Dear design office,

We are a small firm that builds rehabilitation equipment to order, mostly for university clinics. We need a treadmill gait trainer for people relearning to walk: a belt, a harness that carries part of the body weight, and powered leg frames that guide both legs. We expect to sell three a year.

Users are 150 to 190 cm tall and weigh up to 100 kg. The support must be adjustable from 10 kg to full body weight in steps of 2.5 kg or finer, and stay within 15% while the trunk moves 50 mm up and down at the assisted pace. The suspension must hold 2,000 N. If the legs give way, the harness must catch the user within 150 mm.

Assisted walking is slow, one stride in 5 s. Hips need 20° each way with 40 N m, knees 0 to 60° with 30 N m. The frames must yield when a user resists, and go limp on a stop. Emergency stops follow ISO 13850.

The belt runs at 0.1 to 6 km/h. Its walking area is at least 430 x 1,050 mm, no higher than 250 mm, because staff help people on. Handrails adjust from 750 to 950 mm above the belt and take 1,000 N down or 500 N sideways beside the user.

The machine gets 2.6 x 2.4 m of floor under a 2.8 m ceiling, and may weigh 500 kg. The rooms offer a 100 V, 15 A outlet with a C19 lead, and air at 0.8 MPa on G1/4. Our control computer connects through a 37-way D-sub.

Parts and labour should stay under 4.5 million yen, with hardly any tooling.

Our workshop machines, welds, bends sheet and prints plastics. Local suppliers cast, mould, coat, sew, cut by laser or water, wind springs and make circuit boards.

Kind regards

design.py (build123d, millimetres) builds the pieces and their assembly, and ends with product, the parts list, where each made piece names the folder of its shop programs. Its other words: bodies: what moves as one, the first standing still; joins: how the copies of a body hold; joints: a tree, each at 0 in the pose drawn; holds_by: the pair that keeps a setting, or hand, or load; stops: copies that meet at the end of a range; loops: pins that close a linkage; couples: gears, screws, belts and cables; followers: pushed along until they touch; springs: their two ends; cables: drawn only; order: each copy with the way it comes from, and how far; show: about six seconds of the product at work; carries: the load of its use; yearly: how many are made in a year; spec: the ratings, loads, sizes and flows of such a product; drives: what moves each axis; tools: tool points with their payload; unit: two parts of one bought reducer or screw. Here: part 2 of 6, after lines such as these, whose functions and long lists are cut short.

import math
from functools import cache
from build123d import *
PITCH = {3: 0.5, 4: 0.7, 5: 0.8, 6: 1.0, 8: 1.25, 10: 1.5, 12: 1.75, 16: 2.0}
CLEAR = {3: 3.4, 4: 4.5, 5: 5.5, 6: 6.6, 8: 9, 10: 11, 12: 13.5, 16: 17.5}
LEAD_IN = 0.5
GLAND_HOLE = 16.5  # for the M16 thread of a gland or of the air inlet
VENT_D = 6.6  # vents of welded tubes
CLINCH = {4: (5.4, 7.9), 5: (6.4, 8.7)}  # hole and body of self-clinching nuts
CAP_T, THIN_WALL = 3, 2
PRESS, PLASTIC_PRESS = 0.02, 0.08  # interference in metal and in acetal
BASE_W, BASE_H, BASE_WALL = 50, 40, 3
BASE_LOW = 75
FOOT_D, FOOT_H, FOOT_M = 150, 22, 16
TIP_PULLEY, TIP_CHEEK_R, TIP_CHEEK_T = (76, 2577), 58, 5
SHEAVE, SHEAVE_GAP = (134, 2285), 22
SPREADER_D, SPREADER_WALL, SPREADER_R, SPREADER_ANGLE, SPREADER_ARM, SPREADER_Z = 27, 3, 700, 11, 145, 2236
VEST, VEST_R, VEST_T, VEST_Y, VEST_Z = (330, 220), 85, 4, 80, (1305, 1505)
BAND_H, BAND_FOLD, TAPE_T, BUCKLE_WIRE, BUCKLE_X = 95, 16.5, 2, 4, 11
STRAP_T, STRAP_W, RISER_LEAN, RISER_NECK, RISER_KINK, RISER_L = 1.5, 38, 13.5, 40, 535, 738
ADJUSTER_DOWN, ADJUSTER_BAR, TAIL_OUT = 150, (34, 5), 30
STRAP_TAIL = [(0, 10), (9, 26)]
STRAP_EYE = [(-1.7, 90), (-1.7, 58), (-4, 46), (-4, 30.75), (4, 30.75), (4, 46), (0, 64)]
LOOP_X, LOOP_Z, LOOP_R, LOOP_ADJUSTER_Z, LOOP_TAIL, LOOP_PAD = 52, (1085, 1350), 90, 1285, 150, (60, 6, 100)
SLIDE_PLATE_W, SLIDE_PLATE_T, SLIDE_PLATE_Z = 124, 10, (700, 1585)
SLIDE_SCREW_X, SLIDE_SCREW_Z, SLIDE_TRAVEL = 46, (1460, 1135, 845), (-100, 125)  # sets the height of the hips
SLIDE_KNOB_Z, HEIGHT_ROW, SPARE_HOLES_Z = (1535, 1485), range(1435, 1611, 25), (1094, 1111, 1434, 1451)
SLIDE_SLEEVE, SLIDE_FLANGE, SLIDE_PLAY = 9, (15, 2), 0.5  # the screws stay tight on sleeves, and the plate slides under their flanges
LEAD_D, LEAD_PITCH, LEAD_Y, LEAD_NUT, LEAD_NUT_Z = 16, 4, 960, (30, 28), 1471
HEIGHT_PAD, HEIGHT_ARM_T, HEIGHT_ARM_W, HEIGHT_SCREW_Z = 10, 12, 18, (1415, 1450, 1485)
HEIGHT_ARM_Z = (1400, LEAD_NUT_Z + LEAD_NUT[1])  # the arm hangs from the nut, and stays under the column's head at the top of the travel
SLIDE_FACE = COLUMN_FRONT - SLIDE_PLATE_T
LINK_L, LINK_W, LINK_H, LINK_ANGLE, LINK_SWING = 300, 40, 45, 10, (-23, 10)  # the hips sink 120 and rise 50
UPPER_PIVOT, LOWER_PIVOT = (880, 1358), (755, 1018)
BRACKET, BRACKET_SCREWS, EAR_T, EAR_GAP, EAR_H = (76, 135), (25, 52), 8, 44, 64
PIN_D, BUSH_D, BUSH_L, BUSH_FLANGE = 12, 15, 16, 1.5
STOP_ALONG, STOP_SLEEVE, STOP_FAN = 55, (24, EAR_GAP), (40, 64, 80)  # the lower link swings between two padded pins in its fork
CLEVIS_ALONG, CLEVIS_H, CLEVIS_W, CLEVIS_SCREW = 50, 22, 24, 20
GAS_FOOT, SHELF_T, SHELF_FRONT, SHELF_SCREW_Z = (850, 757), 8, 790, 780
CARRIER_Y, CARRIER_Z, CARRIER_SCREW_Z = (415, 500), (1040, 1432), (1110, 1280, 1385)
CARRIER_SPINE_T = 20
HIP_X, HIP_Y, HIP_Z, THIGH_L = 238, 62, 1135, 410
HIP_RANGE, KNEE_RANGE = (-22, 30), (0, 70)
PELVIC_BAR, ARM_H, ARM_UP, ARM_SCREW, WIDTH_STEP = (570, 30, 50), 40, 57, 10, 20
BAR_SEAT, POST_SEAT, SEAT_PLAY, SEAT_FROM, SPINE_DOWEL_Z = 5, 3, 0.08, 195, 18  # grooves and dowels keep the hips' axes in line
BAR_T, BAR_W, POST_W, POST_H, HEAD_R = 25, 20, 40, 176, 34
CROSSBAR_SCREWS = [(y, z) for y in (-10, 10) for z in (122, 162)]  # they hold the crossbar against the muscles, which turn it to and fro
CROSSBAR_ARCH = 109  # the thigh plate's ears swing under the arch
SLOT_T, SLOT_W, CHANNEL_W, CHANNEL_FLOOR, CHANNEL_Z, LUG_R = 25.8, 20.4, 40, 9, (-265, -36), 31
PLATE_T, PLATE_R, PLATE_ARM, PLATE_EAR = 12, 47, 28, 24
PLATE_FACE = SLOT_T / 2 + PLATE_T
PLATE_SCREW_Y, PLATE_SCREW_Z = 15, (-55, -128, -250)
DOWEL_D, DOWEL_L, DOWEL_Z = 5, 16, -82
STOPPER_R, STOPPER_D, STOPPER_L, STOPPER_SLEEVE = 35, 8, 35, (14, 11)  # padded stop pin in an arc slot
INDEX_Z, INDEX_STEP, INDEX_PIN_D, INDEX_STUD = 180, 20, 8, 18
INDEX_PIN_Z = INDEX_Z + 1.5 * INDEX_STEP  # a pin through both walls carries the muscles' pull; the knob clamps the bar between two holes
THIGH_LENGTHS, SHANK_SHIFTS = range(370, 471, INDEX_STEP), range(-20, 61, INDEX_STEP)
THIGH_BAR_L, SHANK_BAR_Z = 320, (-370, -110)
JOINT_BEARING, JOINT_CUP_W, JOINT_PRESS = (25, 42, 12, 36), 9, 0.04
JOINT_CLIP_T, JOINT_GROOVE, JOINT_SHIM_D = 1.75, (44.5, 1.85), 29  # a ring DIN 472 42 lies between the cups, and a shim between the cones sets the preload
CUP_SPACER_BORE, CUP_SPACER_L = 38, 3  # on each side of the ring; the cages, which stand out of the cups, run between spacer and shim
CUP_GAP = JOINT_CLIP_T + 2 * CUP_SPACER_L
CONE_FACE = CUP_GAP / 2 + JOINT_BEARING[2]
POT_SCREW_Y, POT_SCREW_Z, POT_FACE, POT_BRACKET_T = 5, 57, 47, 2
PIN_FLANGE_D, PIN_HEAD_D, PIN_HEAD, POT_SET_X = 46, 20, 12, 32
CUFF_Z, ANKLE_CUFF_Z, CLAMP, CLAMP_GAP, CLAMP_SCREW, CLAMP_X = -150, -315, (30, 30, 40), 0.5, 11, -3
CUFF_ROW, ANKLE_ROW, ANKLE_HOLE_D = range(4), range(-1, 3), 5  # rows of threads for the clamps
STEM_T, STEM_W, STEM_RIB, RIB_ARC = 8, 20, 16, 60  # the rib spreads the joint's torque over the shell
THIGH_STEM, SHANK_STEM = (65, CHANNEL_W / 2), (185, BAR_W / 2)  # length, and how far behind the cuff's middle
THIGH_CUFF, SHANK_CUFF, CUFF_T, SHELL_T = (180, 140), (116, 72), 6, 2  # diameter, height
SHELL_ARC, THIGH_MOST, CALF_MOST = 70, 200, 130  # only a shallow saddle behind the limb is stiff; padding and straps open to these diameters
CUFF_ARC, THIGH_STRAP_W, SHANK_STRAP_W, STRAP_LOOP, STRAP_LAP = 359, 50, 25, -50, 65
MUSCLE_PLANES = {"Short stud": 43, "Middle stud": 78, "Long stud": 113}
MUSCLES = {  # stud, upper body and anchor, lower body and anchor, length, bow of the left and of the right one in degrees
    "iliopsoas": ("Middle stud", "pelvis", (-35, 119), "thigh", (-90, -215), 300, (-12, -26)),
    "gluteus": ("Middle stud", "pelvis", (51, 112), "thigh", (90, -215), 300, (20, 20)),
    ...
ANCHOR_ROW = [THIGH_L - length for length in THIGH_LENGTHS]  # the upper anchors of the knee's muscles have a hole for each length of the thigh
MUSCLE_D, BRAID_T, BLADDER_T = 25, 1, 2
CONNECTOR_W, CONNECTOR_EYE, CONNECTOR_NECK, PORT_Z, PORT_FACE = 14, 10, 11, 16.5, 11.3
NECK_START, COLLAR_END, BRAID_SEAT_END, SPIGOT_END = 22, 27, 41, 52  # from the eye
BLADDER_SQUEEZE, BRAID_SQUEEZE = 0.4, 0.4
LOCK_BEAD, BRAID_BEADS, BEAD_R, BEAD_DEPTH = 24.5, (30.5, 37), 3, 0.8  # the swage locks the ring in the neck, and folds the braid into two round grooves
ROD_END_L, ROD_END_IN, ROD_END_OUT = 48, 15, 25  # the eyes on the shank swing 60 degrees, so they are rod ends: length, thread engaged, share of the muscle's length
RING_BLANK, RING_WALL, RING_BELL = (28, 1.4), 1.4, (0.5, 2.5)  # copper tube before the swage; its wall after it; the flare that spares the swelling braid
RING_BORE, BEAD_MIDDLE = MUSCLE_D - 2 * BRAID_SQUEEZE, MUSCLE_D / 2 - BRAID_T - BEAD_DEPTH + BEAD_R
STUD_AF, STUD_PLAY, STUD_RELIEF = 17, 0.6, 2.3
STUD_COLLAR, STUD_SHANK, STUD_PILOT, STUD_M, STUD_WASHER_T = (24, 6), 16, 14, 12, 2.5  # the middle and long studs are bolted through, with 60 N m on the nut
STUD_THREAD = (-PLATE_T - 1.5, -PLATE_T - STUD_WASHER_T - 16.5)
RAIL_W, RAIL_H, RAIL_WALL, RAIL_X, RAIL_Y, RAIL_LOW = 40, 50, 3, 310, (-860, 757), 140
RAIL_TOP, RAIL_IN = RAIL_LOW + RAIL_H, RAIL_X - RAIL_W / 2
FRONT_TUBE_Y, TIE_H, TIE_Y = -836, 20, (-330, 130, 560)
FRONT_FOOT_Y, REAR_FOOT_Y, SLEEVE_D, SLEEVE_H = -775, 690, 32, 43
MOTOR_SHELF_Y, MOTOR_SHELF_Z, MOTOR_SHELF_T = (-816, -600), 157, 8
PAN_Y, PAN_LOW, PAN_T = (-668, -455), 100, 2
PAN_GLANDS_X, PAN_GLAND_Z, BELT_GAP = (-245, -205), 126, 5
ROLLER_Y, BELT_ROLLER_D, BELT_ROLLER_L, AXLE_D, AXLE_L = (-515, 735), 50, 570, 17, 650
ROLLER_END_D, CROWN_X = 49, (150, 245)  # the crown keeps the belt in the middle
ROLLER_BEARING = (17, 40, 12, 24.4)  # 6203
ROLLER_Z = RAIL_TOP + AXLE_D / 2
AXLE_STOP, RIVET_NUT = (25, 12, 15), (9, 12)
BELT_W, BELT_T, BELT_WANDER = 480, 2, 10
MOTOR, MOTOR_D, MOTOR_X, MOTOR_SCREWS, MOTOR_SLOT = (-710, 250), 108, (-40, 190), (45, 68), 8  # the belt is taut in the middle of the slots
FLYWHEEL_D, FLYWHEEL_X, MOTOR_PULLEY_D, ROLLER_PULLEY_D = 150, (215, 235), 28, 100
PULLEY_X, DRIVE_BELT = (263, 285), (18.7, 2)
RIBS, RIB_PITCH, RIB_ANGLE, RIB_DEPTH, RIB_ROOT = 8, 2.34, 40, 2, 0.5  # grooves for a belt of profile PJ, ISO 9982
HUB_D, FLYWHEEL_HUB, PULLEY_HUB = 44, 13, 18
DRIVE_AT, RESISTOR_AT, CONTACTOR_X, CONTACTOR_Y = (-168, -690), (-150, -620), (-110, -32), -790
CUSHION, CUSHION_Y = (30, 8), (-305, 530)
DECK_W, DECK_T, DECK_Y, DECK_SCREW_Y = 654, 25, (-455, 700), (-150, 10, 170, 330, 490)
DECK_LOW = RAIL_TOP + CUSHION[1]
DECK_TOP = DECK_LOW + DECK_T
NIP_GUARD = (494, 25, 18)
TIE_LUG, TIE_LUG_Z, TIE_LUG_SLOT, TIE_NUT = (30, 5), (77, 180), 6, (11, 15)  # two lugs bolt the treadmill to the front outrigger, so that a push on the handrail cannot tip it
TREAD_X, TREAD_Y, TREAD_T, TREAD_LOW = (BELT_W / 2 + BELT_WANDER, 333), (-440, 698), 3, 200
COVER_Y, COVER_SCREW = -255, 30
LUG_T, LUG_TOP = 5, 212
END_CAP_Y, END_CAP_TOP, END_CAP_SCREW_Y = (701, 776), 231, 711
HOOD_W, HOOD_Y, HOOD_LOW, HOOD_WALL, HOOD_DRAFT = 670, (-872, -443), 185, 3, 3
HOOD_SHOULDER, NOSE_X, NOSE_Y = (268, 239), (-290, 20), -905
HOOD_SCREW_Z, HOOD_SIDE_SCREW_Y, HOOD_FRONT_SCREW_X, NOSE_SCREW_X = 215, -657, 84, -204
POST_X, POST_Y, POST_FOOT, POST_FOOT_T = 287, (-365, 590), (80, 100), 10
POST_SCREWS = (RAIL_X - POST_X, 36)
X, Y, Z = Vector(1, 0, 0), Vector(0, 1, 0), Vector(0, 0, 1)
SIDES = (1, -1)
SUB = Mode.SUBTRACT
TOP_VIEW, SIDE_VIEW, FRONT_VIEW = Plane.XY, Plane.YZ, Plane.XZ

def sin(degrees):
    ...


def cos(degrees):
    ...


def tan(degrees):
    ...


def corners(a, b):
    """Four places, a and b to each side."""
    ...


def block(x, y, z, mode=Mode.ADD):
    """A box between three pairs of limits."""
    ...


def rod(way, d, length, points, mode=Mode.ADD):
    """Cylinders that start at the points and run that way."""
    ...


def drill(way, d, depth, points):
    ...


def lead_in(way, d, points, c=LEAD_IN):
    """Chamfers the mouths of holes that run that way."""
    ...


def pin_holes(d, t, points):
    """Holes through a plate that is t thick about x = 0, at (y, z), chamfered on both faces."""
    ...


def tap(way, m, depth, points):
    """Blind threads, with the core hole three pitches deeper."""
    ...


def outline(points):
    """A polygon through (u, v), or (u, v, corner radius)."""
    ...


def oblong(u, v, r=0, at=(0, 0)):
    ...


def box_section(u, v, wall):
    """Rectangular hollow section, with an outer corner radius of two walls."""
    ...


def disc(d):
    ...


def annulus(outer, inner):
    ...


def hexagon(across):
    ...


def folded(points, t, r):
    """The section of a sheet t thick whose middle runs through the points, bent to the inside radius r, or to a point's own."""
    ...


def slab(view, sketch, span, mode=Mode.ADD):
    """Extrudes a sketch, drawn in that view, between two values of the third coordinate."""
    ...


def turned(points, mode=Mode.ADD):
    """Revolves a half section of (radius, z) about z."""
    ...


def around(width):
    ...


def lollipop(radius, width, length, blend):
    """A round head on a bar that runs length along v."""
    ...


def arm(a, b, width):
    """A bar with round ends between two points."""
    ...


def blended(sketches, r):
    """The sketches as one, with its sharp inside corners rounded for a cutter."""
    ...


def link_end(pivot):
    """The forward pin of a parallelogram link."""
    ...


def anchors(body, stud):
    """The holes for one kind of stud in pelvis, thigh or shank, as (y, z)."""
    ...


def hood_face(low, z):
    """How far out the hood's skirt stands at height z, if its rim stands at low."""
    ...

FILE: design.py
# ---------------------------------------------------------------- spreader and harness


@cache
def make_spreader():
    x, z = SPREADER_R * sin(SPREADER_ANGLE), SPREADER_R * (cos(SPREADER_ANGLE) - 1)
    tip = (x + SPREADER_ARM * cos(SPREADER_ANGLE), z - SPREADER_ARM * sin(SPREADER_ANGLE))
    with BuildPart() as p:
        with BuildLine(FRONT_VIEW) as path:
            Line((-tip[0], tip[1]), (-x, z))
            ThreePointArc((-x, z), (0, 0), (x, z))
            Line((x, z), tip)
        start = Plane((-tip[0], 0, tip[1]), z_dir=(cos(SPREADER_ANGLE), 0, sin(SPREADER_ANGLE)))
        sweep(start * annulus(SPREADER_D, SPREADER_D - 2 * SPREADER_WALL), path.line)
    return p.part


@cache
def make_sheave_cheek():
    """Saddles the spreader; its origin is the sheave's axle."""
    drop, t = SHEAVE[1] - SPREADER_Z, TIP_CHEEK_T
    with BuildPart() as p:
        slab(SIDE_VIEW, outline([(-22, -drop), (22, -drop), (22, 22, 20), (-22, 22, 20)]), around(t))
        drill(X, SPREADER_D, t, [(-t / 2, 0, -drop)])
        drill(X, CLEAR[10], t, [(-t / 2, 0, 0)])
    return p.part


@cache
def make_chest_belt():
    """One end is sewn round the buckle; the other is drawn through it, folded back and closed on the tape."""
    (a, b), t, r = ((size - VEST_T) / 2 for size in VEST), VEST_T, VEST_R - VEST_T
    end, hem, tail = BUCKLE_X - (BUCKLE_WIRE + t) / 2, t + 0.2, t + TAPE_T
    fold = lambda s, lap: [(s * end, -b), (s * end, -b - BAND_FOLD), (s * 30, -b - BAND_FOLD), (s * 58, -b - lap)]
    way = [(78, -b - hem), *fold(1, hem)[::-1], (a, -b, r), (a, b, r), (-a, b, r), (-a, -b, r), *fold(-1, tail), (-a - tail, -b - tail, r + tail), (-a - tail, 10)]
    with BuildPart() as p:
        slab(TOP_VIEW, folded(way, t, t), (0, BAND_H))
    return p.part


INSIDE_BELT = VEST[1] / 2 - VEST_T - STRAP_T / 2  # where webbing is sewn to the belts, before and behind their middle
RISER_FRONT, RISER_BACK = (VEST_Y - SHEAVE[0] + s * INSIDE_BELT for s in (-1, 1))
RISER_THROAT = Vector(0, -STRAP_T / 2 - 0.1, -RISER_NECK)
RISER_DOWN = (Vector(0, RISER_FRONT, -RISER_KINK) - RISER_THROAT).normalized()
RISER_ADJUSTER = Plane(RISER_THROAT + RISER_DOWN * ADJUSTER_DOWN, x_dir=X, z_dir=-RISER_DOWN).location


def in_adjuster(spot, way):
    """Points of a way through an adjuster, as (y, z)."""
    return [tuple((spot * Pos(0, -out, -down)).position)[1:] for out, down in way]


def webbing(way, r):
    with BuildPart() as p:
        slab(SIDE_VIEW, folded(way, STRAP_T, r), around(STRAP_W))
    return p.part


@cache
def make_riser():
    """Sewn to the back of the belts, it runs through the ring at the origin and down through its adjuster."""
    neck, eye, tail = -RISER_THROAT.Y, (9, STRAP_T / 2), RISER_FRONT - TAIL_OUT
    return webbing([(tail, -RISER_L), (tail, -RISER_KINK), *in_adjuster(RISER_ADJUSTER, STRAP_TAIL[::-1]), (-neck, -RISER_NECK), (-eye[0], eye[1]), eye,
                    (neck, -RISER_NECK), (RISER_BACK, -RISER_KINK), (RISER_BACK, -RISER_L)], 4)


@cache
def make_front_strap():
    """From the bar of the riser's adjuster to the front of the belts; its origin is the riser's."""
    return webbing([*in_adjuster(RISER_ADJUSTER, STRAP_EYE), (RISER_FRONT, -RISER_KINK), (RISER_FRONT, -RISER_L)], 2)


LOOP_ADJUSTER = Pos(0, -INSIDE_BELT, LOOP_ADJUSTER_Z - LOOP_Z[0])


@cache
def make_leg_loop():
    """From the back of the belt, between the legs, to the bar of its adjuster; its origin is its lowest point."""
    return webbing([*in_adjuster(LOOP_ADJUSTER, STRAP_EYE), (-INSIDE_BELT, 0, LOOP_R), (INSIDE_BELT, 0, LOOP_R), (INSIDE_BELT, LOOP_Z[1] - LOOP_Z[0])], 2)


@cache
def make_leg_strap():
    """Sewn to the front of the belt; drawn out of the adjuster, it opens the leg loop, whose origin it has."""
    return webbing(in_adjuster(LOOP_ADJUSTER, [(0, LOOP_ADJUSTER_Z - LOOP_Z[1]), *STRAP_TAIL, (STRAP_TAIL[-1][0], LOOP_TAIL)]), 4)


@cache
def make_loop_pad():
    width, t, height = LOOP_PAD
    up = (STRAP_T + t) / 2
    with BuildPart() as p:
        slab(SIDE_VIEW, folded([(up - INSIDE_BELT, height), (up - INSIDE_BELT, up), (INSIDE_BELT - up, up), (INSIDE_BELT - up, height)], t, LOOP_R - t), around(width))
    return p.part


# ---------------------------------------------------------------- parallelogram and pelvis

BRACKET_Z = [pivot[1] + s * BRACKET_SCREWS[1] for pivot in (UPPER_PIVOT, LOWER_PIVOT) for s in SIDES]


@cache
def make_slide_plate():
    """Its origin lies on the floor under its front face."""
    (low, high), t, edge = SLIDE_PLATE_Z, SLIDE_PLATE_T, -SLIDE_PLATE_W / 2
    with BuildPart() as p:
        slab(FRONT_VIEW, oblong(SLIDE_PLATE_W, high - low, 4, (0, (low + high) / 2)), (0, t))
        slab(FRONT_VIEW, oblong(2 * HEIGHT_PAD, HEIGHT_ARM_Z[1] - HEIGHT_ARM_Z[0], 3, (edge, sum(HEIGHT_ARM_Z) / 2)), (0, t))
        for x, z in ((s * SLIDE_SCREW_X, z) for s in SIDES for z in SLIDE_SCREW_Z):
            slab(FRONT_VIEW, arm(*[(x, z - shift) for shift in SLIDE_TRAVEL], SLIDE_SLEEVE + 0.8), (0, t), SUB)
        drill(Y, 6.2, t, [(0, 0, z) for z in SLIDE_KNOB_Z])
        drill(Y, 8, t, [(s * BRACKET_SCREWS[0], 0, z) for s in SIDES for z in (*BRACKET_Z, *SPARE_HOLES_Z, SHELF_SCREW_Z)])
        tap(X, 5, 14.5, [(edge - HEIGHT_PAD, t / 2, z) for z in HEIGHT_SCREW_Z])
    return p.part


@cache
def make_slide_sleeve():
    """Its origin is its foot on the column."""
    (flange, t), bore, top = SLIDE_FLANGE, 3.15, SLIDE_PLATE_T + SLIDE_PLAY
    with BuildPart() as p:
        turned([(bore, 0), (SLIDE_SLEEVE / 2, 0), (SLIDE_SLEEVE / 2, top), (flange / 2, top), (flange / 2, top + t), (bore, top + t)])
    return p.part


@cache
def make_height_arm():
    """From the slide plate's edge to the lead nut; its origin lies on the floor under the middle of that edge."""
    w, reach, (low, top) = HEIGHT_ARM_W / 2, LEAD_Y - SLIDE_FACE - SLIDE_PLATE_T / 2 + LEAD_NUT[0] / 2 + 5, HEIGHT_ARM_Z
    with BuildPart() as p:
        slab(SIDE_VIEW, outline([(-w, low, 4), (w, low, 4), (w, LEAD_NUT_Z, 5), (reach, LEAD_NUT_Z, 4), (reach, top, 4), (-w, top, 4)]), (-HEIGHT_ARM_T, 0))
        drill(-X, CLEAR[5], HEIGHT_ARM_T, [(0, 0, z) for z in HEIGHT_SCREW_Z])
    return p.part


@cache
def make_bracket_base():
    with BuildPart() as p:
        slab(FRONT_VIEW, oblong(*BRACKET, 5), (-EAR_T, 0))
        drill(-Y, CLEAR[8], EAR_T, [(x, 0, z) for x, z in corners(*BRACKET_SCREWS)])
    return p.part


def ear(pivot, nose, pins):
    """One side of a link's fork, with the upper corners of its nose; its origin is the pivot."""
    half = [(SLIDE_FACE - EAR_T - pivot[0], EAR_H / 2), *nose]
    with BuildPart() as p:
        slab(SIDE_VIEW, outline(half + [(y, -z, *r) for y, z, *r in half[::-1]]), around(EAR_T))
        pin_holes(PIN_D + 0.05, EAR_T, pins)
    return p.part


def stop_pin(swing):
    """Where a pin stands from the lower pivot, so that the link meets its sleeve after that swing."""
    angle, beside = LINK_ANGLE + swing, math.copysign((LINK_H + STOP_SLEEVE[0]) / 2, swing)
    return (beside * sin(angle) - STOP_ALONG * cos(angle), beside * cos(angle) + STOP_ALONG * sin(angle))


@cache
def make_upper_ear():
    return ear(UPPER_PIVOT, [(-24, EAR_H / 2, 22)], [(0, 0)])


@cache
def make_lower_ear():
    waist, nose, high = STOP_FAN
    return ear(LOWER_PIVOT, [(waist, EAR_H / 2, 22), (-nose, high, 16)], [(0, 0), *map(stop_pin, LINK_SWING)])


def link():
    """Runs from its rear pivot toward -y."""
    with BuildPart() as p:
        slab(SIDE_VIEW, arm((0, 0), (-LINK_L, 0), LINK_H), around(LINK_W))
        pin_holes(BUSH_D, LINK_W, [(0, 0), (-LINK_L, 0)])
    return p.part


@cache
def make_upper_link():
    with BuildPart() as p:
        add(link())
        tap(Z, 6, 12, [(0, s * CLEVIS_SCREW - CLEVIS_ALONG, -LINK_H / 2) for s in SIDES])
    return p.part


@cache
def make_lower_link():
    return link()


@cache
def make_link_pin():
    r, grip, c = PIN_D / 2, EAR_GAP + 2 * EAR_T - 0.5, LEAD_IN
    with BuildPart() as p:
        turned([(0, 5), (10 - c, 5), (10, 5 - c), (10, 0), (r, 0), (r, c - grip), (r - c, -grip), (4, -grip), (4, -grip - 2.5), (5, -grip - 2.5), (5, -grip - 14), (4, -grip - 15), (0, -grip - 15)])
    return p.part


@cache
def make_gas_clevis():
    w = CLEVIS_W
    with BuildPart() as p:
        block(around(w), around(2 * CLEVIS_SCREW + 16), (0, 8))
        for s in SIDES:
            block((s * 5.2, s * w / 2), around(20), (8, CLEVIS_H + 10))
        drill(Z, CLEAR[6], 8, [(0, s * CLEVIS_SCREW) for s in SIDES])
        drill(X, 8.1, w, [(-w / 2, 0, CLEVIS_H)])
    return p.part


@cache
def make_gas_shelf():
    """Its origin lies on the slide plate, level with the shelf's top."""
    t, top = SHELF_T, GAS_FOOT[1] - CLEVIS_H
    with BuildPart() as p:
        slab(SIDE_VIEW, folded([(SHELF_FRONT - SLIDE_FACE, -t / 2), (-t / 2, -t / 2), (-t / 2, SHELF_SCREW_Z - top + 15)], t, 1.5 * t), around(BRACKET[0]))
        drill(-Y, CLEAR[8], t, [(s * BRACKET_SCREWS[0], 0, SHELF_SCREW_Z - top) for s in SIDES])
        drill(-Z, 6, t, [(0, GAS_FOOT[0] - SLIDE_FACE + s * CLEVIS_SCREW, 0) for s in SIDES])
    return p.part


SPINE_Y = CARRIER_Y[0] + CARRIER_SPINE_T / 2
PELVIC_Z = HIP_Z + ARM_UP


@cache
def make_carrier_plate():
    """Its origin lies on the floor under the carrier's spine."""
    (front, back), (low, high) = (y - SPINE_Y for y in CARRIER_Y), CARRIER_Z
    pins = [(y - SPINE_Y, z) for y, z in map(link_end, (UPPER_PIVOT, LOWER_PIVOT))]
    tip, under = pins[0][0] + 24, pins[0][1] - 24
    with BuildPart() as p:
        slab(SIDE_VIEW, outline([(front, low, 4), (back, low, 20), (back, under, 8), (tip, under, 20), (tip, high + 4, 20), (front, high, 4)]), around(EAR_T))
        pin_holes(PIN_D + 0.05, EAR_T, pins)
        drill(X, CLEAR[8], EAR_T, [(-EAR_T / 2, 0, z) for z in CARRIER_SCREW_Z])
    return p.part


@cache
def make_carrier_spine():
    t = CARRIER_SPINE_T
    with BuildPart() as p:
        block(around(EAR_GAP), around(t), CARRIER_Z)
        for s in SIDES:
            tap(-X * s, 8, 14, [(s * EAR_GAP / 2, 0, z) for z in CARRIER_SCREW_Z])
        drill(Y, 8, t, [(x, -t / 2, PELVIC_Z + z) for x, z in corners(ARM_SCREW, ARM_SCREW)])
        drill(Y, DOWEL_D - PRESS, t, [(0, -t / 2, PELVIC_Z + s * SPINE_DOWEL_Z) for s in SIDES])
        tap(-Z, 10, 20, [(0, 0, CARRIER_Z[1])])
    return p.part


@cache
def make_pelvic_bar():
    """The arms slide in its grooves, on slackened screws, to set the width of the hips."""
    length, t, h = PELVIC_BAR
    with BuildPart() as p:
        block(around(length), (-t, 0), around(h))
        for s in SIDES:
            slab(FRONT_VIEW, oblong(length - 2 * SEAT_FROM, ARM_H + SEAT_PLAY, 10, (s * length / 2, 0)), (-t, BAR_SEAT - t), SUB)
        for x, z in corners(HIP_X, ARM_SCREW):
            slab(FRONT_VIEW, arm((x - WIDTH_STEP, z), (x + WIDTH_STEP, z), CLEAR[8]), (-t, 0), SUB)
        drill(-Y, CLEAR[8], t, [(x, 0, z) for x, z in corners(ARM_SCREW, ARM_SCREW)])
        drill(-Y, DOWEL_D + PRESS, t, [(0, 0, s * SPINE_DOWEL_Z) for s in SIDES])
    return p.part


@cache
def make_pelvic_arm():
    """Its origin lies over the hip's axis."""
    front, back = POST_W / 2 - POST_SEAT, CARRIER_Y[0] - PELVIC_BAR[1] + BAR_SEAT - HIP_Y
    with BuildPart() as p:
        block(around(BAR_W), (front, back), around(ARM_H))
        tap(Y, 8, 22, [(0, front, s * ARM_SCREW) for s in SIDES])
        tap(-Y, 8, 22, [(0, back, s * ARM_SCREW) for s in SIDES])
    return p.part


# ---------------------------------------------------------------- legs


def joint_head(width, length):
    """A bar that rises from a joint's head: the cups' seat with its ring groove, and holes for the stopper and the potentiometer's bracket."""
    face = BAR_T / 2
    with BuildPart() as p:
        slab(SIDE_VIEW, lollipop(HEAD_R, width, length, 10), around(BAR_T))
        pin_holes(JOINT_BEARING[1] - JOINT_PRESS, BAR_T, [(0, 0)])
        drill(X, *JOINT_GROOVE, [(-JOINT_GROOVE[1] / 2, 0, 0)])
        drill(X, STOPPER_D - PRESS, BAR_T, [(-face, 0, STOPPER_R)])
        lead_in(-X, STOPPER_D - PRESS, [(face, 0, STOPPER_R)])
        tap(-X, 4, 9, [(face, s * POT_SCREW_Y, POT_SCREW_Z) for s in SIDES])
    return p.part


@cache
def make_hip_post():
    with BuildPart() as p:
        add(joint_head(POST_W, POST_H))
        for s in SIDES:  # a seat for the pelvic arm in each edge, so that the piece serves both legs
            block(around(BAR_T), (s * POST_W / 2, s * (POST_W / 2 - POST_SEAT)), [ARM_UP + z for z in around(ARM_H + SEAT_PLAY)], SUB)
        drill(Y, CLEAR[8], POST_W, [(0, -POST_W / 2, ARM_UP + s * ARM_SCREW) for s in SIDES])
        drill(X, 8, BAR_T, [(-BAR_T / 2, *at) for at in CROSSBAR_SCREWS])
    return p.part


@cache
def make_thigh_bar():
    with BuildPart() as p:
        add(joint_head(BAR_W, THIGH_BAR_L))
        drill(Y, INDEX_PIN_D + 0.1, BAR_W, [(0, -BAR_W / 2, length - INDEX_PIN_Z) for length in THIGH_LENGTHS])
    return p.part


@cache
def make_shank_bar():
    with BuildPart() as p:
        block(around(BAR_T), around(BAR_W), SHANK_BAR_Z)
        drill(Y, INDEX_PIN_D + 0.1, BAR_W, [(0, -BAR_W / 2, shift - INDEX_PIN_Z) for shift in SHANK_SHIFTS])
        tap(-Y, 6, 12, [(0, BAR_W / 2, ANKLE_CUFF_Z + (2 * k - 1) * CLAMP_SCREW) for k in ANKLE_ROW])
        drill(X, ANKLE_HOLE_D, BAR_T, [(-BAR_T / 2, 0, ANKLE_CUFF_Z + 2 * (k - 1) * CLAMP_SCREW) for k in ANKLE_ROW])
    return p.part


@cache
def make_leg_channel():
    """The inner cheek and both walls of a thigh or a shank, with a recess for the inner bearing's cone; the same piece serves both legs."""
    inner, wall, (low, high) = -SLOT_T / 2 - CHANNEL_FLOOR, (CHANNEL_W - SLOT_W) / 2, CHANNEL_Z
    with BuildPart() as p:
        slab(SIDE_VIEW, lollipop(LUG_R, CHANNEL_W, low, 10), (inner, -SLOT_T / 2))
        for s in SIDES:
            block(around(SLOT_T), (s * SLOT_W / 2, s * CHANNEL_W / 2), (low, high))
            tap(-X, 5, 10, [(SLOT_T / 2, s * PLATE_SCREW_Y, z) for z in PLATE_SCREW_Z])
            drill(X, DOWEL_D - PRESS, SLOT_T + CHANNEL_FLOOR, [(inner, s * PLATE_SCREW_Y, DOWEL_Z)])
            drill(-Y * s, 6, wall, [(0, s * CHANNEL_W / 2, -INDEX_Z)])
            drill(-Y * s, INDEX_PIN_D + 0.1, wall, [(0, s * CHANNEL_W / 2, -INDEX_PIN_Z)])
            drill(-Y * s, 6, wall, [(CLAMP_X, s * CHANNEL_W / 2, CUFF_Z + (2 * k - 1) * CLAMP_SCREW) for k in CUFF_ROW])
        drill(X, PIN_FLANGE_D, CONE_FACE - SLOT_T / 2, [(-CONE_FACE, 0, 0)])
        drill(X, PIN_D, CHANNEL_FLOOR, [(inner, 0, 0)])
        lead_in(-X, PIN_D, [(-CONE_FACE, 0, 0)])
    return p.part


def stud_holes(body):
    """Threads for the short studs, and reamed holes for the pilots of the others."""
    for kind in MUSCLE_PLANES:
        if places := anchors(body, kind):
            drill(X, 10 if kind == "Short stud" else STUD_PILOT, PLATE_T, [(-PLATE_T / 2, *at) for at in places])


def stopper_slot(low, high):
    """The arc in which the stopper runs, between two angles from the top toward the rear."""
    with BuildSketch() as s:
        with BuildLine() as way:
            CenterArc((0, 0), STOPPER_R, 90 - high, high - low)
        SlotArc(way.line.edge(), STOPPER_SLEEVE[0] + 0.4)
    return s.sketch


def leg_plate(body, arms, swing):
    """The outer cheek of a thigh or a shank, with arms for the muscles' studs."""
    span, face = around(PLATE_T), -PLATE_T / 2
    with BuildPart() as p:
        slab(SIDE_VIEW, blended([disc(2 * PLATE_R), oblong(CHANNEL_W, -CHANNEL_Z[0], 4, (0, CHANNEL_Z[0] / 2)), *arms], 6), span)
        slab(SIDE_VIEW, stopper_slot(*swing), span, SUB)
        pin_holes(PIN_FLANGE_D, PLATE_T, [(0, 0)])
        stud_holes(body)
        drill(X, CLEAR[5], PLATE_T, [(face, s * PLATE_SCREW_Y, z) for s in SIDES for z in PLATE_SCREW_Z])
        drill(X, DOWEL_D + PRESS, PLATE_T, [(face, s * PLATE_SCREW_Y, DOWEL_Z) for s in SIDES])
    return p.part


@cache
def make_thigh_plate():
    y, z = MUSCLES["biceps"][2]
    top, foot = z + ANCHOR_ROW[0], z + ANCHOR_ROW[-1]
    under = foot - PLATE_EAR / 2
    ears = [arm((s * y, top), (s * y, foot), PLATE_EAR) for s in SIDES]
    swing = [-angle for angle in HIP_RANGE[::-1]]
    return leg_plate("thigh", [oblong(2 * y, -under, at=(0, under / 2)), *ears, arm(MUSCLES["iliopsoas"][4], MUSCLES["gluteus"][4], PLATE_ARM)], swing)


@cache
def make_shank_plate():
    vastus, rectus, hamstring = (MUSCLES[name][4] for name in ("vastus", "rectus", "hamstring"))
    r = PLATE_ARM / 2
    front = outline([(0, vastus[1] + r), (vastus[0] - 0.75 * r, vastus[1] + r, r), (rectus[0] - 1.35 * r, rectus[1] - r, r), (0, rectus[1] - r)])
    rear = outline([(0, 0), (0, hamstring[1] - r), (hamstring[0] + 1.5 * r, hamstring[1] - r, r), (3 * r, 0)])
    return leg_plate("shank", [front, rear], KNEE_RANGE)


@cache
def make_pelvic_crossbar():
    """Its origin lies on the hip's axis."""
    (y, z), r = MUSCLES["hamstring"][2], PLATE_ARM / 2
    top, foot = z + ANCHOR_ROW[0] + r, z + ANCHOR_ROW[-1] - r
    half = [(y + r, foot, 10), (y + r, top, 12), (y - r, top, 12), (y - r, POST_H, 8)]
    with BuildSketch() as s:
        add(outline(half + [(-u, v, corner) for u, v, corner in half[::-1]]))
        Circle(CROSSBAR_ARCH, mode=SUB)
        fillet([v for v in s.vertices() if abs(math.hypot(v.X, v.Y) - CROSSBAR_ARCH) < 0.01], 8)
    with BuildPart() as p:
        slab(SIDE_VIEW, s.sketch, around(PLATE_T))
        stud_holes("pelvis")
        drill(X, CLEAR[8], PLATE_T, [(-PLATE_T / 2, *at) for at in CROSSBAR_SCREWS])
    return p.part


@cache
def make_joint_pin():
    """Its flange lies in the plate, and its head takes the potentiometer's shaft; its nut draws flange, cones, shim and channel together."""
    head, flange, journal, r, c = PIN_HEAD_D / 2, PIN_FLANGE_D / 2 - 0.01, JOINT_BEARING[0] / 2 - 0.005, PIN_D / 2 - 0.005, LEAD_IN
    seat, step, grip = PLATE_FACE - CONE_FACE, PLATE_FACE + CONE_FACE - 0.5, PLATE_T + SLOT_T + CHANNEL_FLOOR - 0.5
    with BuildPart() as p:
        turned([(0, PIN_HEAD), (head - c, PIN_HEAD), (head, PIN_HEAD - c), (head, 0), (flange - c, 0), (flange, -c), (flange, c - seat), (flange - c, -seat),
                (journal, -seat), (journal, c - step), (journal - c, -step), (r, -step), (r, c - grip), (r - c, -grip),
                (4, -grip), (4, -grip - 2.5), (5, -grip - 2.5), (5, -grip - 12), (4, -grip - 13), (0, -grip - 13)])
        drill(-Z, 6.1, PIN_HEAD - 1, [(0, 0, PIN_HEAD)])
        drill(-X, 4, head, [(head, 0, POT_SET_X - PLATE_FACE)])
    return p.part


@cache
def make_joint_shim():
    """Lies between the cones; its last face is cut to the length measured in its joint, so that the bearings have no play."""
    with BuildPart() as p:
        slab(TOP_VIEW, annulus(JOINT_SHIM_D, JOINT_BEARING[0] + 0.1), (0, CUP_GAP))
    return p.part


@cache
def make_cup_spacer():
    with BuildPart() as p:
        slab(TOP_VIEW, annulus(JOINT_BEARING[1] - 0.2, CUP_SPACER_BORE), (0, CUP_SPACER_L))
    return p.part


@cache
def make_pot_bracket():
    """Its origin lies on the joint's axis."""
    t = POT_BRACKET_T
    foot, face, step = (BAR_T + t) / 2, POT_FACE - t / 2, PLATE_R + 3
    with BuildPart() as p:
        slab(FRONT_VIEW, folded([(foot, POT_SCREW_Z + 8), (foot, step), (face, step), (face, -11)], t, t), around(BAR_W))
        drill(X, CLEAR[4], t, [(BAR_T / 2, s * POT_SCREW_Y, POT_SCREW_Z) for s in SIDES])
        drill(-X, 10.5, t, [(POT_FACE, 0, 0)])
    return p.part


@cache
def make_cuff_clamp():
    """Stands clear of the link at y = 0, so that its screws squeeze the stem against it."""
    w, d, h = CLAMP
    with BuildPart() as p:
        block(around(w), (CLAMP_GAP, CLAMP_GAP + d), around(h))
        block(around(w), (0, STEM_W), around(STEM_T + 0.4), SUB)
        drill(Y, CLEAR[6], d, [(0, CLAMP_GAP, s * CLAMP_SCREW) for s in SIDES])
    return p.part

def stem(cuff, most, length, behind):
    """A flat bar that bows round the thickest limb to the rib that is welded behind the shell; its origin is the cuff's middle."""
    r, bow, half = cuff[0] / 2 + SHELL_T, most / 2 + CUFF_T + SHELL_T, RIB_ARC / 2
    middle, far = (0, r - bow), 2 * bow
    with BuildSketch() as rib:
        with Locations(middle):
            Circle(bow + STEM_RIB)
        Polygon((0, 0), (far * tan(half), far), (-far * tan(half), far), align=None, mode=Mode.INTERSECT)
        Circle(r, mode=SUB)
    with BuildSketch() as s:
        with Locations(middle):
            Circle(bow + STEM_RIB)
        with Locations((0, behind)):
            Rectangle(far, far, align=Align.MIN, mode=Mode.INTERSECT)
            Rectangle(r + length, STEM_W, align=Align.MIN)
        with Locations(middle):
            Circle(bow, mode=SUB)
        add(rib.sketch)
        fillet([v for v in s.vertices() if abs(v.Y - behind - STEM_W) < 0.01 and v.X < r + length - 1], 6)
        fillet(s.vertices().group_by(Axis.X)[-1], 4)
    with BuildPart() as p:
        slab(TOP_VIEW, s.sketch, around(STEM_T))
    return p.part


@cache
def make_thigh_stem():
    return stem(THIGH_CUFF, THIGH_MOST, *THIGH_STEM)


@cache
def make_shank_stem():
    return stem(SHANK_CUFF, CALF_MOST, *SHANK_STEM)


def shell(d, height):
    """The rolled saddle of a cuff, on its +x side."""
    with BuildPart() as p:
        section = oblong(SHELL_T, height - 10, at=((d + SHELL_T) / 2, 0))
        revolve(Rot(0, 0, -SHELL_ARC / 2) * (FRONT_VIEW * section), Axis.Z, SHELL_ARC)
    return p.part


def band(d, height):
    """The padding of a cuff; it opens on the leg's inner side, and two straps close it."""
    with BuildPart() as p:
        section = oblong(CUFF_T, height, at=((d - CUFF_T) / 2, 0))
        revolve(Rot(0, 0, -CUFF_ARC / 2) * (FRONT_VIEW * section), Axis.Z, CUFF_ARC)
    return p.part


@cache
def make_thigh_shell():
    return shell(*THIGH_CUFF)


@cache
def make_shank_shell():
    return shell(*SHANK_CUFF)


@cache
def make_thigh_cuff():
    return band(*THIGH_CUFF)


@cache
def make_shank_cuff():
    return band(*SHANK_CUFF)


# ---------------------------------------------------------------- muscles


def stud_shoulder(kind):
    return MUSCLE_PLANES[kind] - CONNECTOR_W / 2 - STUD_PLAY - PLATE_FACE


def stud_journal(kind):
    """The half section of a journal for a muscle's eye, with a groove for a clip DIN 6799, from its shoulder to its tip."""
    neck, r = stud_shoulder(kind), CONNECTOR_EYE / 2 - 0.04
    clip = neck + CONNECTOR_W + 2 * STUD_PLAY
    return [(r, neck), (r, clip), (4, clip), (4, clip + 1.05), (r, clip + 1.05), (r, clip + 3), (r - LEAD_IN, clip + 3 + LEAD_IN), (0, clip + 3 + LEAD_IN)]


def bolted_stud(kind):
    """An anchor that stands far out: its nut draws a wide collar onto the plate, and a pilot fills the hole."""
    (across, high), shank, pilot, m, c = STUD_COLLAR, STUD_SHANK / 2, STUD_PILOT / 2 - 0.02, STUD_M / 2, LEAD_IN
    (start, tip), relief = STUD_THREAD, m - 0.7 * PITCH[STUD_M]
    step = start + 3
    with BuildPart() as p:
        slab(TOP_VIEW, hexagon(across), (0, high))
        turned([(0, tip), (relief, tip), (m, tip + m - relief), (m, start), (relief, start), (relief, step), (pilot - c, step), (pilot, step + c), (pilot, 0), (0, 0)])
        turned([(0, high), (shank + 2, high), (shank, high + 8, 20), (shank, stud_shoulder(kind)), *stud_journal(kind)])
    return p.part


@cache
def make_short_stud():
    """An anchor with a hexagon, and M10 into the plate."""
    neck = stud_shoulder("Short stud")
    with BuildPart() as p:
        slab(TOP_VIEW, hexagon(STUD_AF), (0, neck))
        turned([(0, -PLATE_T), (4, -PLATE_T), (5, 1 - PLATE_T), (5, -STUD_RELIEF), (3.9, -STUD_RELIEF), (3.9, 0), (0, 0)])
        turned([(0, neck), *stud_journal("Short stud")])
    return p.part


@cache
def make_middle_stud():
    return bolted_stud("Middle stud")


@cache
def make_long_stud():
    return bolted_stud("Long stud")


def connector(top):
    """A collar from z = top down; a neck for the ring, the braid's seat and the bladder's seat follow, each with its grip grooves."""
    r, neck = MUSCLE_D / 2, RING_BORE / 2
    braid, bladder = r - BRAID_T, r - BRAID_T - BLADDER_T + BLADDER_SQUEEZE
    with BuildPart() as p:
        turned([(0, top), (r - 2, top), (r, top - 2), (r, -NECK_START), (neck, -NECK_START), (neck, -COLLAR_END), (braid, -COLLAR_END), (braid, -BRAID_SEAT_END),
                (bladder, -BRAID_SEAT_END), (bladder, 1 - SPIGOT_END), (bladder - 1, -SPIGOT_END), (0, -SPIGOT_END)])
        for z, groove in ((LOCK_BEAD, BEAD_MIDDLE - neck + BEAD_DEPTH), *((z, BEAD_R) for z in BRAID_BEADS)):
            with Locations((0, 0, -z)):
                Torus(BEAD_MIDDLE, groove, mode=SUB)
        for z in (BRAID_SEAT_END + 2, BRAID_SEAT_END + 6):
            slab(TOP_VIEW, annulus(2 * r, 2 * bladder - 1.6), (-z, -z - 2), SUB)
    return p.part


SOCKET_TOP, SPANNER_FLATS = ROD_END_OUT + ROD_END_IN - ROD_END_L, (22, 10)


@cache
def make_socket_connector():
    """Takes a rod end, which sets the muscle's length by 5 either way."""
    across, high = SPANNER_FLATS
    with BuildPart() as p:
        add(connector(SOCKET_TOP))
        for s in SIDES:
            block((s * across / 2, s * MUSCLE_D), around(MUSCLE_D), (SOCKET_TOP - high, SOCKET_TOP), SUB)
        tap(-Z, 10, ROD_END_IN + 7, [(0, 0, SOCKET_TOP)])
    return p.part


@cache
def make_end_connector():
    """Its eye lies on x, and is greased."""
    with BuildPart() as p:
        add(connector(CONNECTOR_EYE))
        for s in SIDES:
            block((s * CONNECTOR_W / 2, s * MUSCLE_D), around(MUSCLE_D), (-CONNECTOR_NECK, CONNECTOR_EYE), SUB)
        drill(X, CONNECTOR_EYE, CONNECTOR_W, [(-CONNECTOR_W / 2, 0, 0)])
    return p.part


@cache
def make_inlet_connector():
    with BuildPart() as p:
        add(make_end_connector())
        block(around(MUSCLE_D), (PORT_FACE, MUSCLE_D), (-NECK_START, CONNECTOR_EYE), SUB)  # seat of the elbow's gasket
        drill(Z, 6.5, SPIGOT_END - PORT_Z + 3, [(0, 0, -SPIGOT_END)])
        drill(-Y, 5, MUSCLE_D / 2, [(0, MUSCLE_D / 2, -PORT_Z)])  # M5 port
    return p.part


def beaded(bore, wall, length, beads, bell=(0, 0)):
    """The half section of a sleeve with a flared foot, pressed in at the heights of the beads."""
    r, (flare, up), middles = bore / 2, bell, [(BEAD_MIDDLE, z) for z in beads]
    with BuildSketch() as s:
        with Locations(*middles):
            Circle(BEAD_MIDDLE - r + BEAD_DEPTH)
        Rectangle(r + wall, length, align=Align.MIN, mode=Mode.INTERSECT)
        with Locations((r, up)):
            Rectangle(wall, length - up, align=Align.MIN)
        if flare:
            Polygon((r + flare, 0), (r + flare + wall, 0), (r + wall, up), (r, up), align=None)
        with Locations(*middles):
            Circle(BEAD_MIDDLE - r + BEAD_DEPTH - wall, mode=SUB)
    return FRONT_VIEW * s.sketch


@cache
def make_clamp_ring():
    """As swaged; its origin is its mouth, level with the connector's end."""
    with BuildPart() as p:
        revolve(beaded(RING_BORE, RING_WALL, SPIGOT_END - NECK_START, [SPIGOT_END - z for z in (LOCK_BEAD, *BRAID_BEADS)], RING_BELL), Axis.Z)
    return p.part


# ---------------------------------------------------------------- treadmill

RIVET_NUT_Y = [*DECK_SCREW_Y, COVER_Y - COVER_SCREW, COVER_Y + COVER_SCREW, ROLLER_Y[0], END_CAP_SCREW_Y]


@cache
def make_side_rail():
    """Its origin lies on its axis, abreast of the front outrigger."""
    with BuildPart() as p:
        slab(FRONT_VIEW, box_section(RAIL_W, RAIL_H, RAIL_WALL), RAIL_Y)
        drill(-Z, RIVET_NUT[0], RAIL_WALL, [(0, y, RAIL_H / 2) for y in RIVET_NUT_Y])
        drill(-Z, 10, RAIL_WALL, [(0, y + s * POST_SCREWS[1], RAIL_H / 2) for y in POST_Y for s in SIDES])  # room for the tips of the posts' screws
        drill(Z, CLEAR[FOOT_M], RAIL_WALL, [(0, REAR_FOOT_Y, -RAIL_H / 2)])
    return p.part


def cross_tube(height, wall):
    with BuildPart() as p:
        slab(SIDE_VIEW, box_section(RAIL_W, height, wall), around(2 * RAIL_IN))
        drill(Z, VENT_D, wall, [(0, 0, -height / 2)])
    return p.part


@cache
def make_front_tube():
    return cross_tube(RAIL_H, RAIL_WALL)


@cache
def make_tie_tube():
    return cross_tube(TIE_H, THIN_WALL)


@cache
def make_tension_lug():
    """Closes a rail's rear end; the belt's tension screw pulls against it."""
    with BuildPart() as p:
        slab(FRONT_VIEW, oblong(RAIL_W - 2, LUG_TOP - RAIL_LOW, 5, (0, (LUG_TOP - RAIL_LOW) / 2)), (0, LUG_T))
        drill(Y, CLEAR[8], LUG_T, [(0, 0, ROLLER_Z - RAIL_LOW)])
    return p.part


@cache
def make_axle_stop():
    """Takes the belt's pull from the front axle."""
    w, d, h = AXLE_STOP
    with BuildPart() as p:
        block(around(w), (0, d), (0, h))
    return p.part


@cache
def make_tie_lug():
    """Its slot lets the feet level the treadmill; its origin lies on the floor under the outrigger's face."""
    (w, t), (low, high), middle = TIE_LUG, TIE_LUG_Z, BASE_LOW + BASE_H / 2
    with BuildPart() as p:
        slab(FRONT_VIEW, oblong(w, high - low, 3, (0, (low + high) / 2)), (-t, 0))
        slab(FRONT_VIEW, arm((0, middle - TIE_LUG_SLOT), (0, middle + TIE_LUG_SLOT), CLEAR[8]), (-t, 0), SUB)
    return p.part


@cache
def make_foot_sleeve():
    with BuildPart() as p:
        slab(TOP_VIEW, annulus(SLEEVE_D, FOOT_M), (0, SLEEVE_H))
    return p.part


MOTOR_MID = sum(MOTOR_X) / 2
MOTOR_BOLTS = [(MOTOR_MID + x, MOTOR[0] + y) for x, y in corners(*MOTOR_SCREWS)]
DRIVE_SCREWS = [(DRIVE_AT[0] + s * 85, DRIVE_AT[1]) for s in SIDES]
EARTH_AT = {"inlet": (-200, -795), "cabinet": (-240, -775)}
CONTACTOR_SCREWS = [(x + s * 30, CONTACTOR_Y) for x in CONTACTOR_X for s in SIDES]
RESISTOR_SCREWS = [(RESISTOR_AT[0] + s * 57, RESISTOR_AT[1]) for s in SIDES]


@cache
def make_motor_shelf():
    front, back = MOTOR_SHELF_Y
    with BuildPart() as p:
        block(around(2 * RAIL_IN), (0, back - front), (0, MOTOR_SHELF_T))
        drill(Z, 8, MOTOR_SHELF_T, [(x, y - front) for x, y in MOTOR_BOLTS])
        drill(Z, 5, MOTOR_SHELF_T, [(x, y - front) for x, y in DRIVE_SCREWS + CONTACTOR_SCREWS + RESISTOR_SCREWS])
        drill(Z, 4, MOTOR_SHELF_T, [(x, y - front) for x, y in EARTH_AT.values()])
    return p.part


@cache
def make_belly_pan():
    half, t, height = RAIL_IN - PAN_T / 2, PAN_T, MOTOR_SHELF_Z - 2 - PAN_LOW
    with BuildPart() as p:
        slab(FRONT_VIEW, folded([(-half, height), (-half, t / 2), (half, t / 2), (half, height)], t, t), (0, PAN_Y[1] - PAN_Y[0]))
        for x in range(-180, 181, 20):  # air for the motor and its drive
            slab(TOP_VIEW, arm((x, 25), (x, 115), 5), (0, t), SUB)
    return p.part


@cache
def make_pan_front():
    """Closes the pan under the motor's shelf."""
    top = MOTOR_SHELF_Z - PAN_LOW
    with BuildPart() as p:
        slab(FRONT_VIEW, outline([(-RAIL_IN, 0, 2 * PAN_T), (RAIL_IN, 0, 2 * PAN_T), (RAIL_IN, top), (-RAIL_IN, top)]), (-PAN_T, 0))
    return p.part


@cache
def make_pan_back():
    """Guards the drive from under the deck; the belt returns through its notch."""
    top, sill, notch = DECK_LOW - BELT_GAP - PAN_LOW, ROLLER_Z - BELT_ROLLER_D / 2 - BELT_T - BELT_GAP - PAN_LOW, BELT_W / 2 + BELT_WANDER
    half = [(RAIL_IN, 0, 2 * PAN_T), (RAIL_IN, top, 3), (notch, top, 3), (notch, sill, 3)]
    with BuildPart() as p:
        slab(FRONT_VIEW, outline(half + [(-u, v, r) for u, v, r in half[::-1]]), (0, PAN_T))
        drill(Y, GLAND_HOLE, PAN_T, [(x, 0, PAN_GLAND_Z - PAN_LOW) for x in PAN_GLANDS_X])
    return p.part


@cache
def make_nose_floor():
    """Keeps fingers out from under the hood's nose; its origin lies on the front tube's face."""
    face = FRONT_TUBE_Y - RAIL_W / 2
    left, right, nose, skirt = NOSE_X[0] + HOOD_WALL, NOSE_X[1] - HOOD_WALL, NOSE_Y + HOOD_WALL - face, HOOD_Y[0] + HOOD_WALL - face
    with BuildPart() as p:
        slab(TOP_VIEW, outline([(left, 0), (left, nose, 11), (right, nose, 11), (right, skirt, 3), (-left, skirt, 3), (-left, 0)]), (-PAN_T, 0))
    return p.part


@cache
def make_post_pad():
    """Carries a post's screws down to the rail."""
    with BuildPart() as p:
        slab(TOP_VIEW, oblong(*POST_FOOT, 5), (0, CUSHION[1]))
        drill(Z, 8, CUSHION[1], corners(*POST_SCREWS))
    return p.part


@cache
def make_hood_tab():
    """Leans in with the hood's skirt, which lies at x = 0 where the tab leaves the frame."""
    t, up, lean = CAP_T, HOOD_SCREW_Z - RAIL_TOP, HOOD_DRAFT
    middle = lambda z: (-z * tan(lean) - t / 2 / cos(lean), z)
    outside = (HOOD_WALL / cos(lean) - up * tan(lean), 0, up)
    with BuildPart() as p:
        slab(FRONT_VIEW, folded([(-62, t / 2), middle(t / 2), middle(up + 12)], t, t), around(30))
        drill(-X * cos(lean) - Z * sin(lean), CLINCH[5][0], HOOD_WALL + t + 1, [outside])
    return p.part


@cache
def make_belt_roller():
    _, outside, wide, _ = ROLLER_BEARING
    r, end, seat, c = BELT_ROLLER_D / 2, BELT_ROLLER_L / 2, (outside - PRESS) / 2, LEAD_IN
    half = [(r, CROWN_X[0]), (ROLLER_END_D / 2, CROWN_X[1]), (ROLLER_END_D / 2, end - c), (ROLLER_END_D / 2 - c, end), (seat + c, end), (seat, end - c), (seat, end - wide - 2), (r - 7, end - wide - 2)]
    with BuildPart() as p:
        turned(half + [(u, -z) for u, z in half[::-1]])
    return p.part


def axle(way, d):
    """Shoulders take the inner rings; its ends lie on the rails."""
    r, end, shoulder = AXLE_D / 2, AXLE_L / 2, BELT_ROLLER_L / 2 - ROLLER_BEARING[2] - 2
    half = [(0, end), (r - 1, end), (r, end - 1), (r, shoulder), (11, shoulder)]
    with BuildPart() as p:
        turned([(u, -z) for u, z in half] + half[::-1])
        drill(way, d, AXLE_D, [Z * s * RAIL_X - way * r for s in SIDES])
    return p.part


@cache
def make_front_axle():
    return axle(X, CLEAR[6])


@cache
def make_rear_axle():
    return axle(Y, 8)


def rib_grooves(d, middle):
    """Cuts the grooves for the drive belt into a rim, evenly about z = middle."""
    r, root, mouth = d / 2, RIB_ROOT / 2, RIB_ROOT / 2 + RIB_DEPTH * tan(RIB_ANGLE / 2)
    for z in (middle + RIB_PITCH * (k - (RIBS - 1) / 2) for k in range(RIBS)):
        turned([(r - RIB_DEPTH, z - root), (r, z - mouth), (r + 1, z), (r, z + mouth), (r - RIB_DEPTH, z + root)], SUB)


@cache
def make_roller_pulley():
    r, bore, w, c = ROLLER_PULLEY_D / 2, ROLLER_END_D / 2 + 0.02, PULLEY_X[1] - PULLEY_X[0], LEAD_IN
    with BuildPart() as p:
        turned([(bore, -12), (35, -12), (35, 0), (r, 0), (r, w), (bore + c, w), (bore, w - c)])
        rib_grooves(ROLLER_PULLEY_D, w / 2)
        drill(-X, 6, 12, [(35, 0, -6)])
    return p.part


@cache
def make_flywheel():
    """Its hub looks toward the motor."""
    r, w, bore = FLYWHEEL_D / 2, FLYWHEEL_X[1] - FLYWHEEL_X[0], AXLE_D / 2 + 0.01
    with BuildPart() as p:
        turned([(bore, -FLYWHEEL_HUB), (HUB_D / 2, -FLYWHEEL_HUB), (HUB_D / 2, 0), (r - 1, 0), (r, 1), (r, w - 1), (r - 1, w), (bore, w)])
        drill(-X, 6, HUB_D / 2, [(HUB_D / 2, 0, -FLYWHEEL_HUB / 2)])
    return p.part


@cache
def make_motor_pulley():
    r, tip, bore = MOTOR_PULLEY_D / 2, PULLEY_X[1] - FLYWHEEL_X[1], AXLE_D / 2 + 0.01
    with BuildPart() as p:
        turned([(bore, 0), (HUB_D / 2, 0), (HUB_D / 2, PULLEY_HUB), (r, PULLEY_HUB), (r, tip), (bore, tip)])
        rib_grooves(MOTOR_PULLEY_D, sum(PULLEY_X) / 2 - FLYWHEEL_X[1])
        drill(-X, 6, HUB_D / 2, [(HUB_D / 2, 0, PULLEY_HUB / 2)])
    return p.part


DECK_HOLES = [(POST_X + x, y + v) for y in POST_Y for x, v in corners(*POST_SCREWS)]
COVER_HOLES = [(RAIL_X, COVER_Y + s * COVER_SCREW) for s in SIDES]


@cache
def make_cushion():
    w, t = CUSHION
    with BuildPart() as p:
        block(around(w), CUSHION_Y, (0, t))
        drill(Z, 8, t, [(0, y) for y in DECK_SCREW_Y] + [(0, y) for _, y in COVER_HOLES])
    return p.part


@cache
def make_deck():
    with BuildPart() as p:
        block(around(DECK_W), DECK_Y, (0, DECK_T))
        for s in SIDES:
            drill(Z, CLEAR[8], DECK_T, [(s * x, y) for x, y in DECK_HOLES])
            drill(Z, CLEAR[6], DECK_T, [(s * x, y) for x, y in COVER_HOLES])
            with Locations(*[(s * RAIL_X, y, DECK_T) for y in DECK_SCREW_Y]):
                CounterSinkHole(CLEAR[6] / 2, 6.72, counter_sink_angle=90)
    return p.part


@cache
def make_nip_guard():
    """Fills the belt's loop under the deck's front edge, so that no finger gets to the drive."""
    w, d, h = NIP_GUARD
    with BuildPart() as p:
        block(around(w), (0, d), (-h, 0))
    return p.part


def tread():
    """The left one; its origin lies on the deck's top, on the deck's middle line."""
    t = TREAD_T
    with BuildPart() as p:
        slab(FRONT_VIEW, folded([(TREAD_X[0], t / 2), (TREAD_X[1] - t / 2, t / 2), (TREAD_X[1] - t / 2, TREAD_LOW - DECK_TOP)], t, t), TREAD_Y)
        drill(Z, CLEAR[8], t, DECK_HOLES)
        drill(Z, CLEAR[6], t, COVER_HOLES)
    return p.part


@cache
def make_left_tread():
    return tread()


@cache
def make_right_tread():
    return mirror(tread(), SIDE_VIEW)


@cache
def make_socket_cover():
    """Covers the spare place for a front post."""
    with BuildPart() as p:
        slab(TOP_VIEW, oblong(POST_FOOT[0] - 6, POST_FOOT[1], 16), (0, CAP_T))
        drill(Z, CLEAR[6], CAP_T, [(RAIL_X - POST_X, s * COVER_SCREW) for s in SIDES])
    return p.part


def end_cap():
    """The left one; its origin lies on the rail's top, under its screw."""
    inner, outer = TREAD_X[0] - RAIL_X, TREAD_X[1] - RAIL_X + 1
    front, back = (y - END_CAP_SCREW_Y for y in END_CAP_Y)
    top, t = END_CAP_TOP - RAIL_TOP, 3
    with BuildPart() as p:
        block((inner, outer), (front, back), (0, top))
        fillet([p.edges().filter_by(Axis.X).group_by(Axis.Z)[-1].sort_by(Axis.Y)[-1]], 14)
        slab(SIDE_VIEW, outline([(front, 0), (back - t, 0), (back - t, top - t, 11), (front, top - t)]), (inner, outer - t), SUB)
        rod(Z, 19, top - t, [(0, 0)])
        drill(Z, CLEAR[6], top, [(0, 0)])
        drill(-Z, 13, 9, [(0, 0, top)])
        drill(-Y, 9, t, [(0, back, ROLLER_Z - RAIL_TOP)])  # for the tension screw's key
    return p.part


@cache
def make_left_end_cap():
    return end_cap()


@cache
def make_right_end_cap():
    return mirror(end_cap(), SIDE_VIEW)


def hood_skirt(x, front, inset, low, back):
    """A drafted box under the hood's sloping shoulder."""
    out = (HOOD_LOW - low) * tan(HOOD_DRAFT) - inset
    slope = (HOOD_SHOULDER[1] - HOOD_SHOULDER[0]) / (HOOD_Y[1] - HOOD_Y[0])
    shoulder = Plane((0, HOOD_Y[0], HOOD_SHOULDER[0]), z_dir=(0, -slope, 1)).offset(-inset)
    with BuildPart() as p:
        plan = oblong(x[1] - x[0] + 2 * out, back - front + out, 14 + out, (sum(x) / 2, (back + front - out) / 2))
        extrude(Pos(0, 0, low) * plan, HOOD_SHOULDER[0] + 10 - low, taper=HOOD_DRAFT)
        split(bisect_by=shoulder, keep=Keep.BOTTOM)
        fillet(p.faces().sort_by(Axis.Z)[-1].edges(), 6 - inset)
    return p.part


def hood_vault(x, crown, radii, edge, inset):
    """A vault along x with leaning ends: a front arc and a rear arc that meet at the crown."""
    (y, z), foot = crown, 205
    with BuildSketch() as s:
        for r, side in zip(radii, (Align.MAX, Align.MIN)):
            with BuildSketch(mode=Mode.PRIVATE) as quarter, Locations((y, z - r)):
                Circle(r - inset)
                Rectangle(r, r, align=(side, Align.MIN), mode=Mode.INTERSECT)
                Rectangle(r - inset, z - r, align=(side, Align.MAX))
            add(quarter.sketch)
        with Locations((y, foot)):
            Rectangle(1000, 500, align=(Align.CENTER, Align.MIN), mode=Mode.INTERSECT)
    lean, ends = 200 * tan(7), (x[0] + inset, x[1] - inset)
    with BuildPart() as p:
        slab(SIDE_VIEW, s.sketch, x)
        slab(FRONT_VIEW, outline([(ends[0], foot), (ends[1], foot), (ends[1] - lean, foot + 200), (ends[0] + lean, foot + 200)]), (-1000, 0), Mode.INTERSECT)
        fillet([e for f in p.faces().filter_by(GeomType.PLANE) if abs(f.normal_at().X) > 0.9 for e in f.edges() if e.center().Z > foot + 1], edge - inset)
    return p.part


def hood_form(inset, low=HOOD_LOW - 15, back=HOOD_Y[1] + 60):
    """The hood's outside, or its inside if inset is its wall; it runs on past the trim lines."""
    with BuildPart() as p:
        add(hood_skirt(around(HOOD_W), HOOD_Y[0], inset, low, back))
        add(hood_skirt(NOSE_X, NOSE_Y, inset, low, HOOD_Y[0] + 80))
        add(hood_vault(around(HOOD_W - 24), (-758, 369), (101, 238), 16, inset))  # over the motor
        add(hood_vault((NOSE_X[0] + 9, NOSE_X[1] - 6), (-790, 366), (103, 140), 10, inset))  # over the inlet and the switch
        add(hood_vault((205, 316), (-592, 304), (70, 153), 12, inset))  # over the roller's pulley
    return p.part


def on_nose(x, z):
    """A place on the hood's nose, z outward and y upward."""
    return Plane((x, hood_face(NOSE_Y, z), z), x_dir=X, z_dir=-Y * cos(HOOD_DRAFT) + Z * sin(HOOD_DRAFT)).location


HOOD_SCREWS = [  # place on the skirt, and the way outward in plan
    *[((s * hood_face(HOOD_W / 2, HOOD_SCREW_Z), HOOD_SIDE_SCREW_Y, HOOD_SCREW_Z), X * s) for s in SIDES],
    ((HOOD_FRONT_SCREW_X, hood_face(HOOD_Y[0], HOOD_SCREW_Z), HOOD_SCREW_Z), -Y), ((NOSE_SCREW_X, hood_face(NOSE_Y, HOOD_SCREW_Z), HOOD_SCREW_Z), -Y),
]
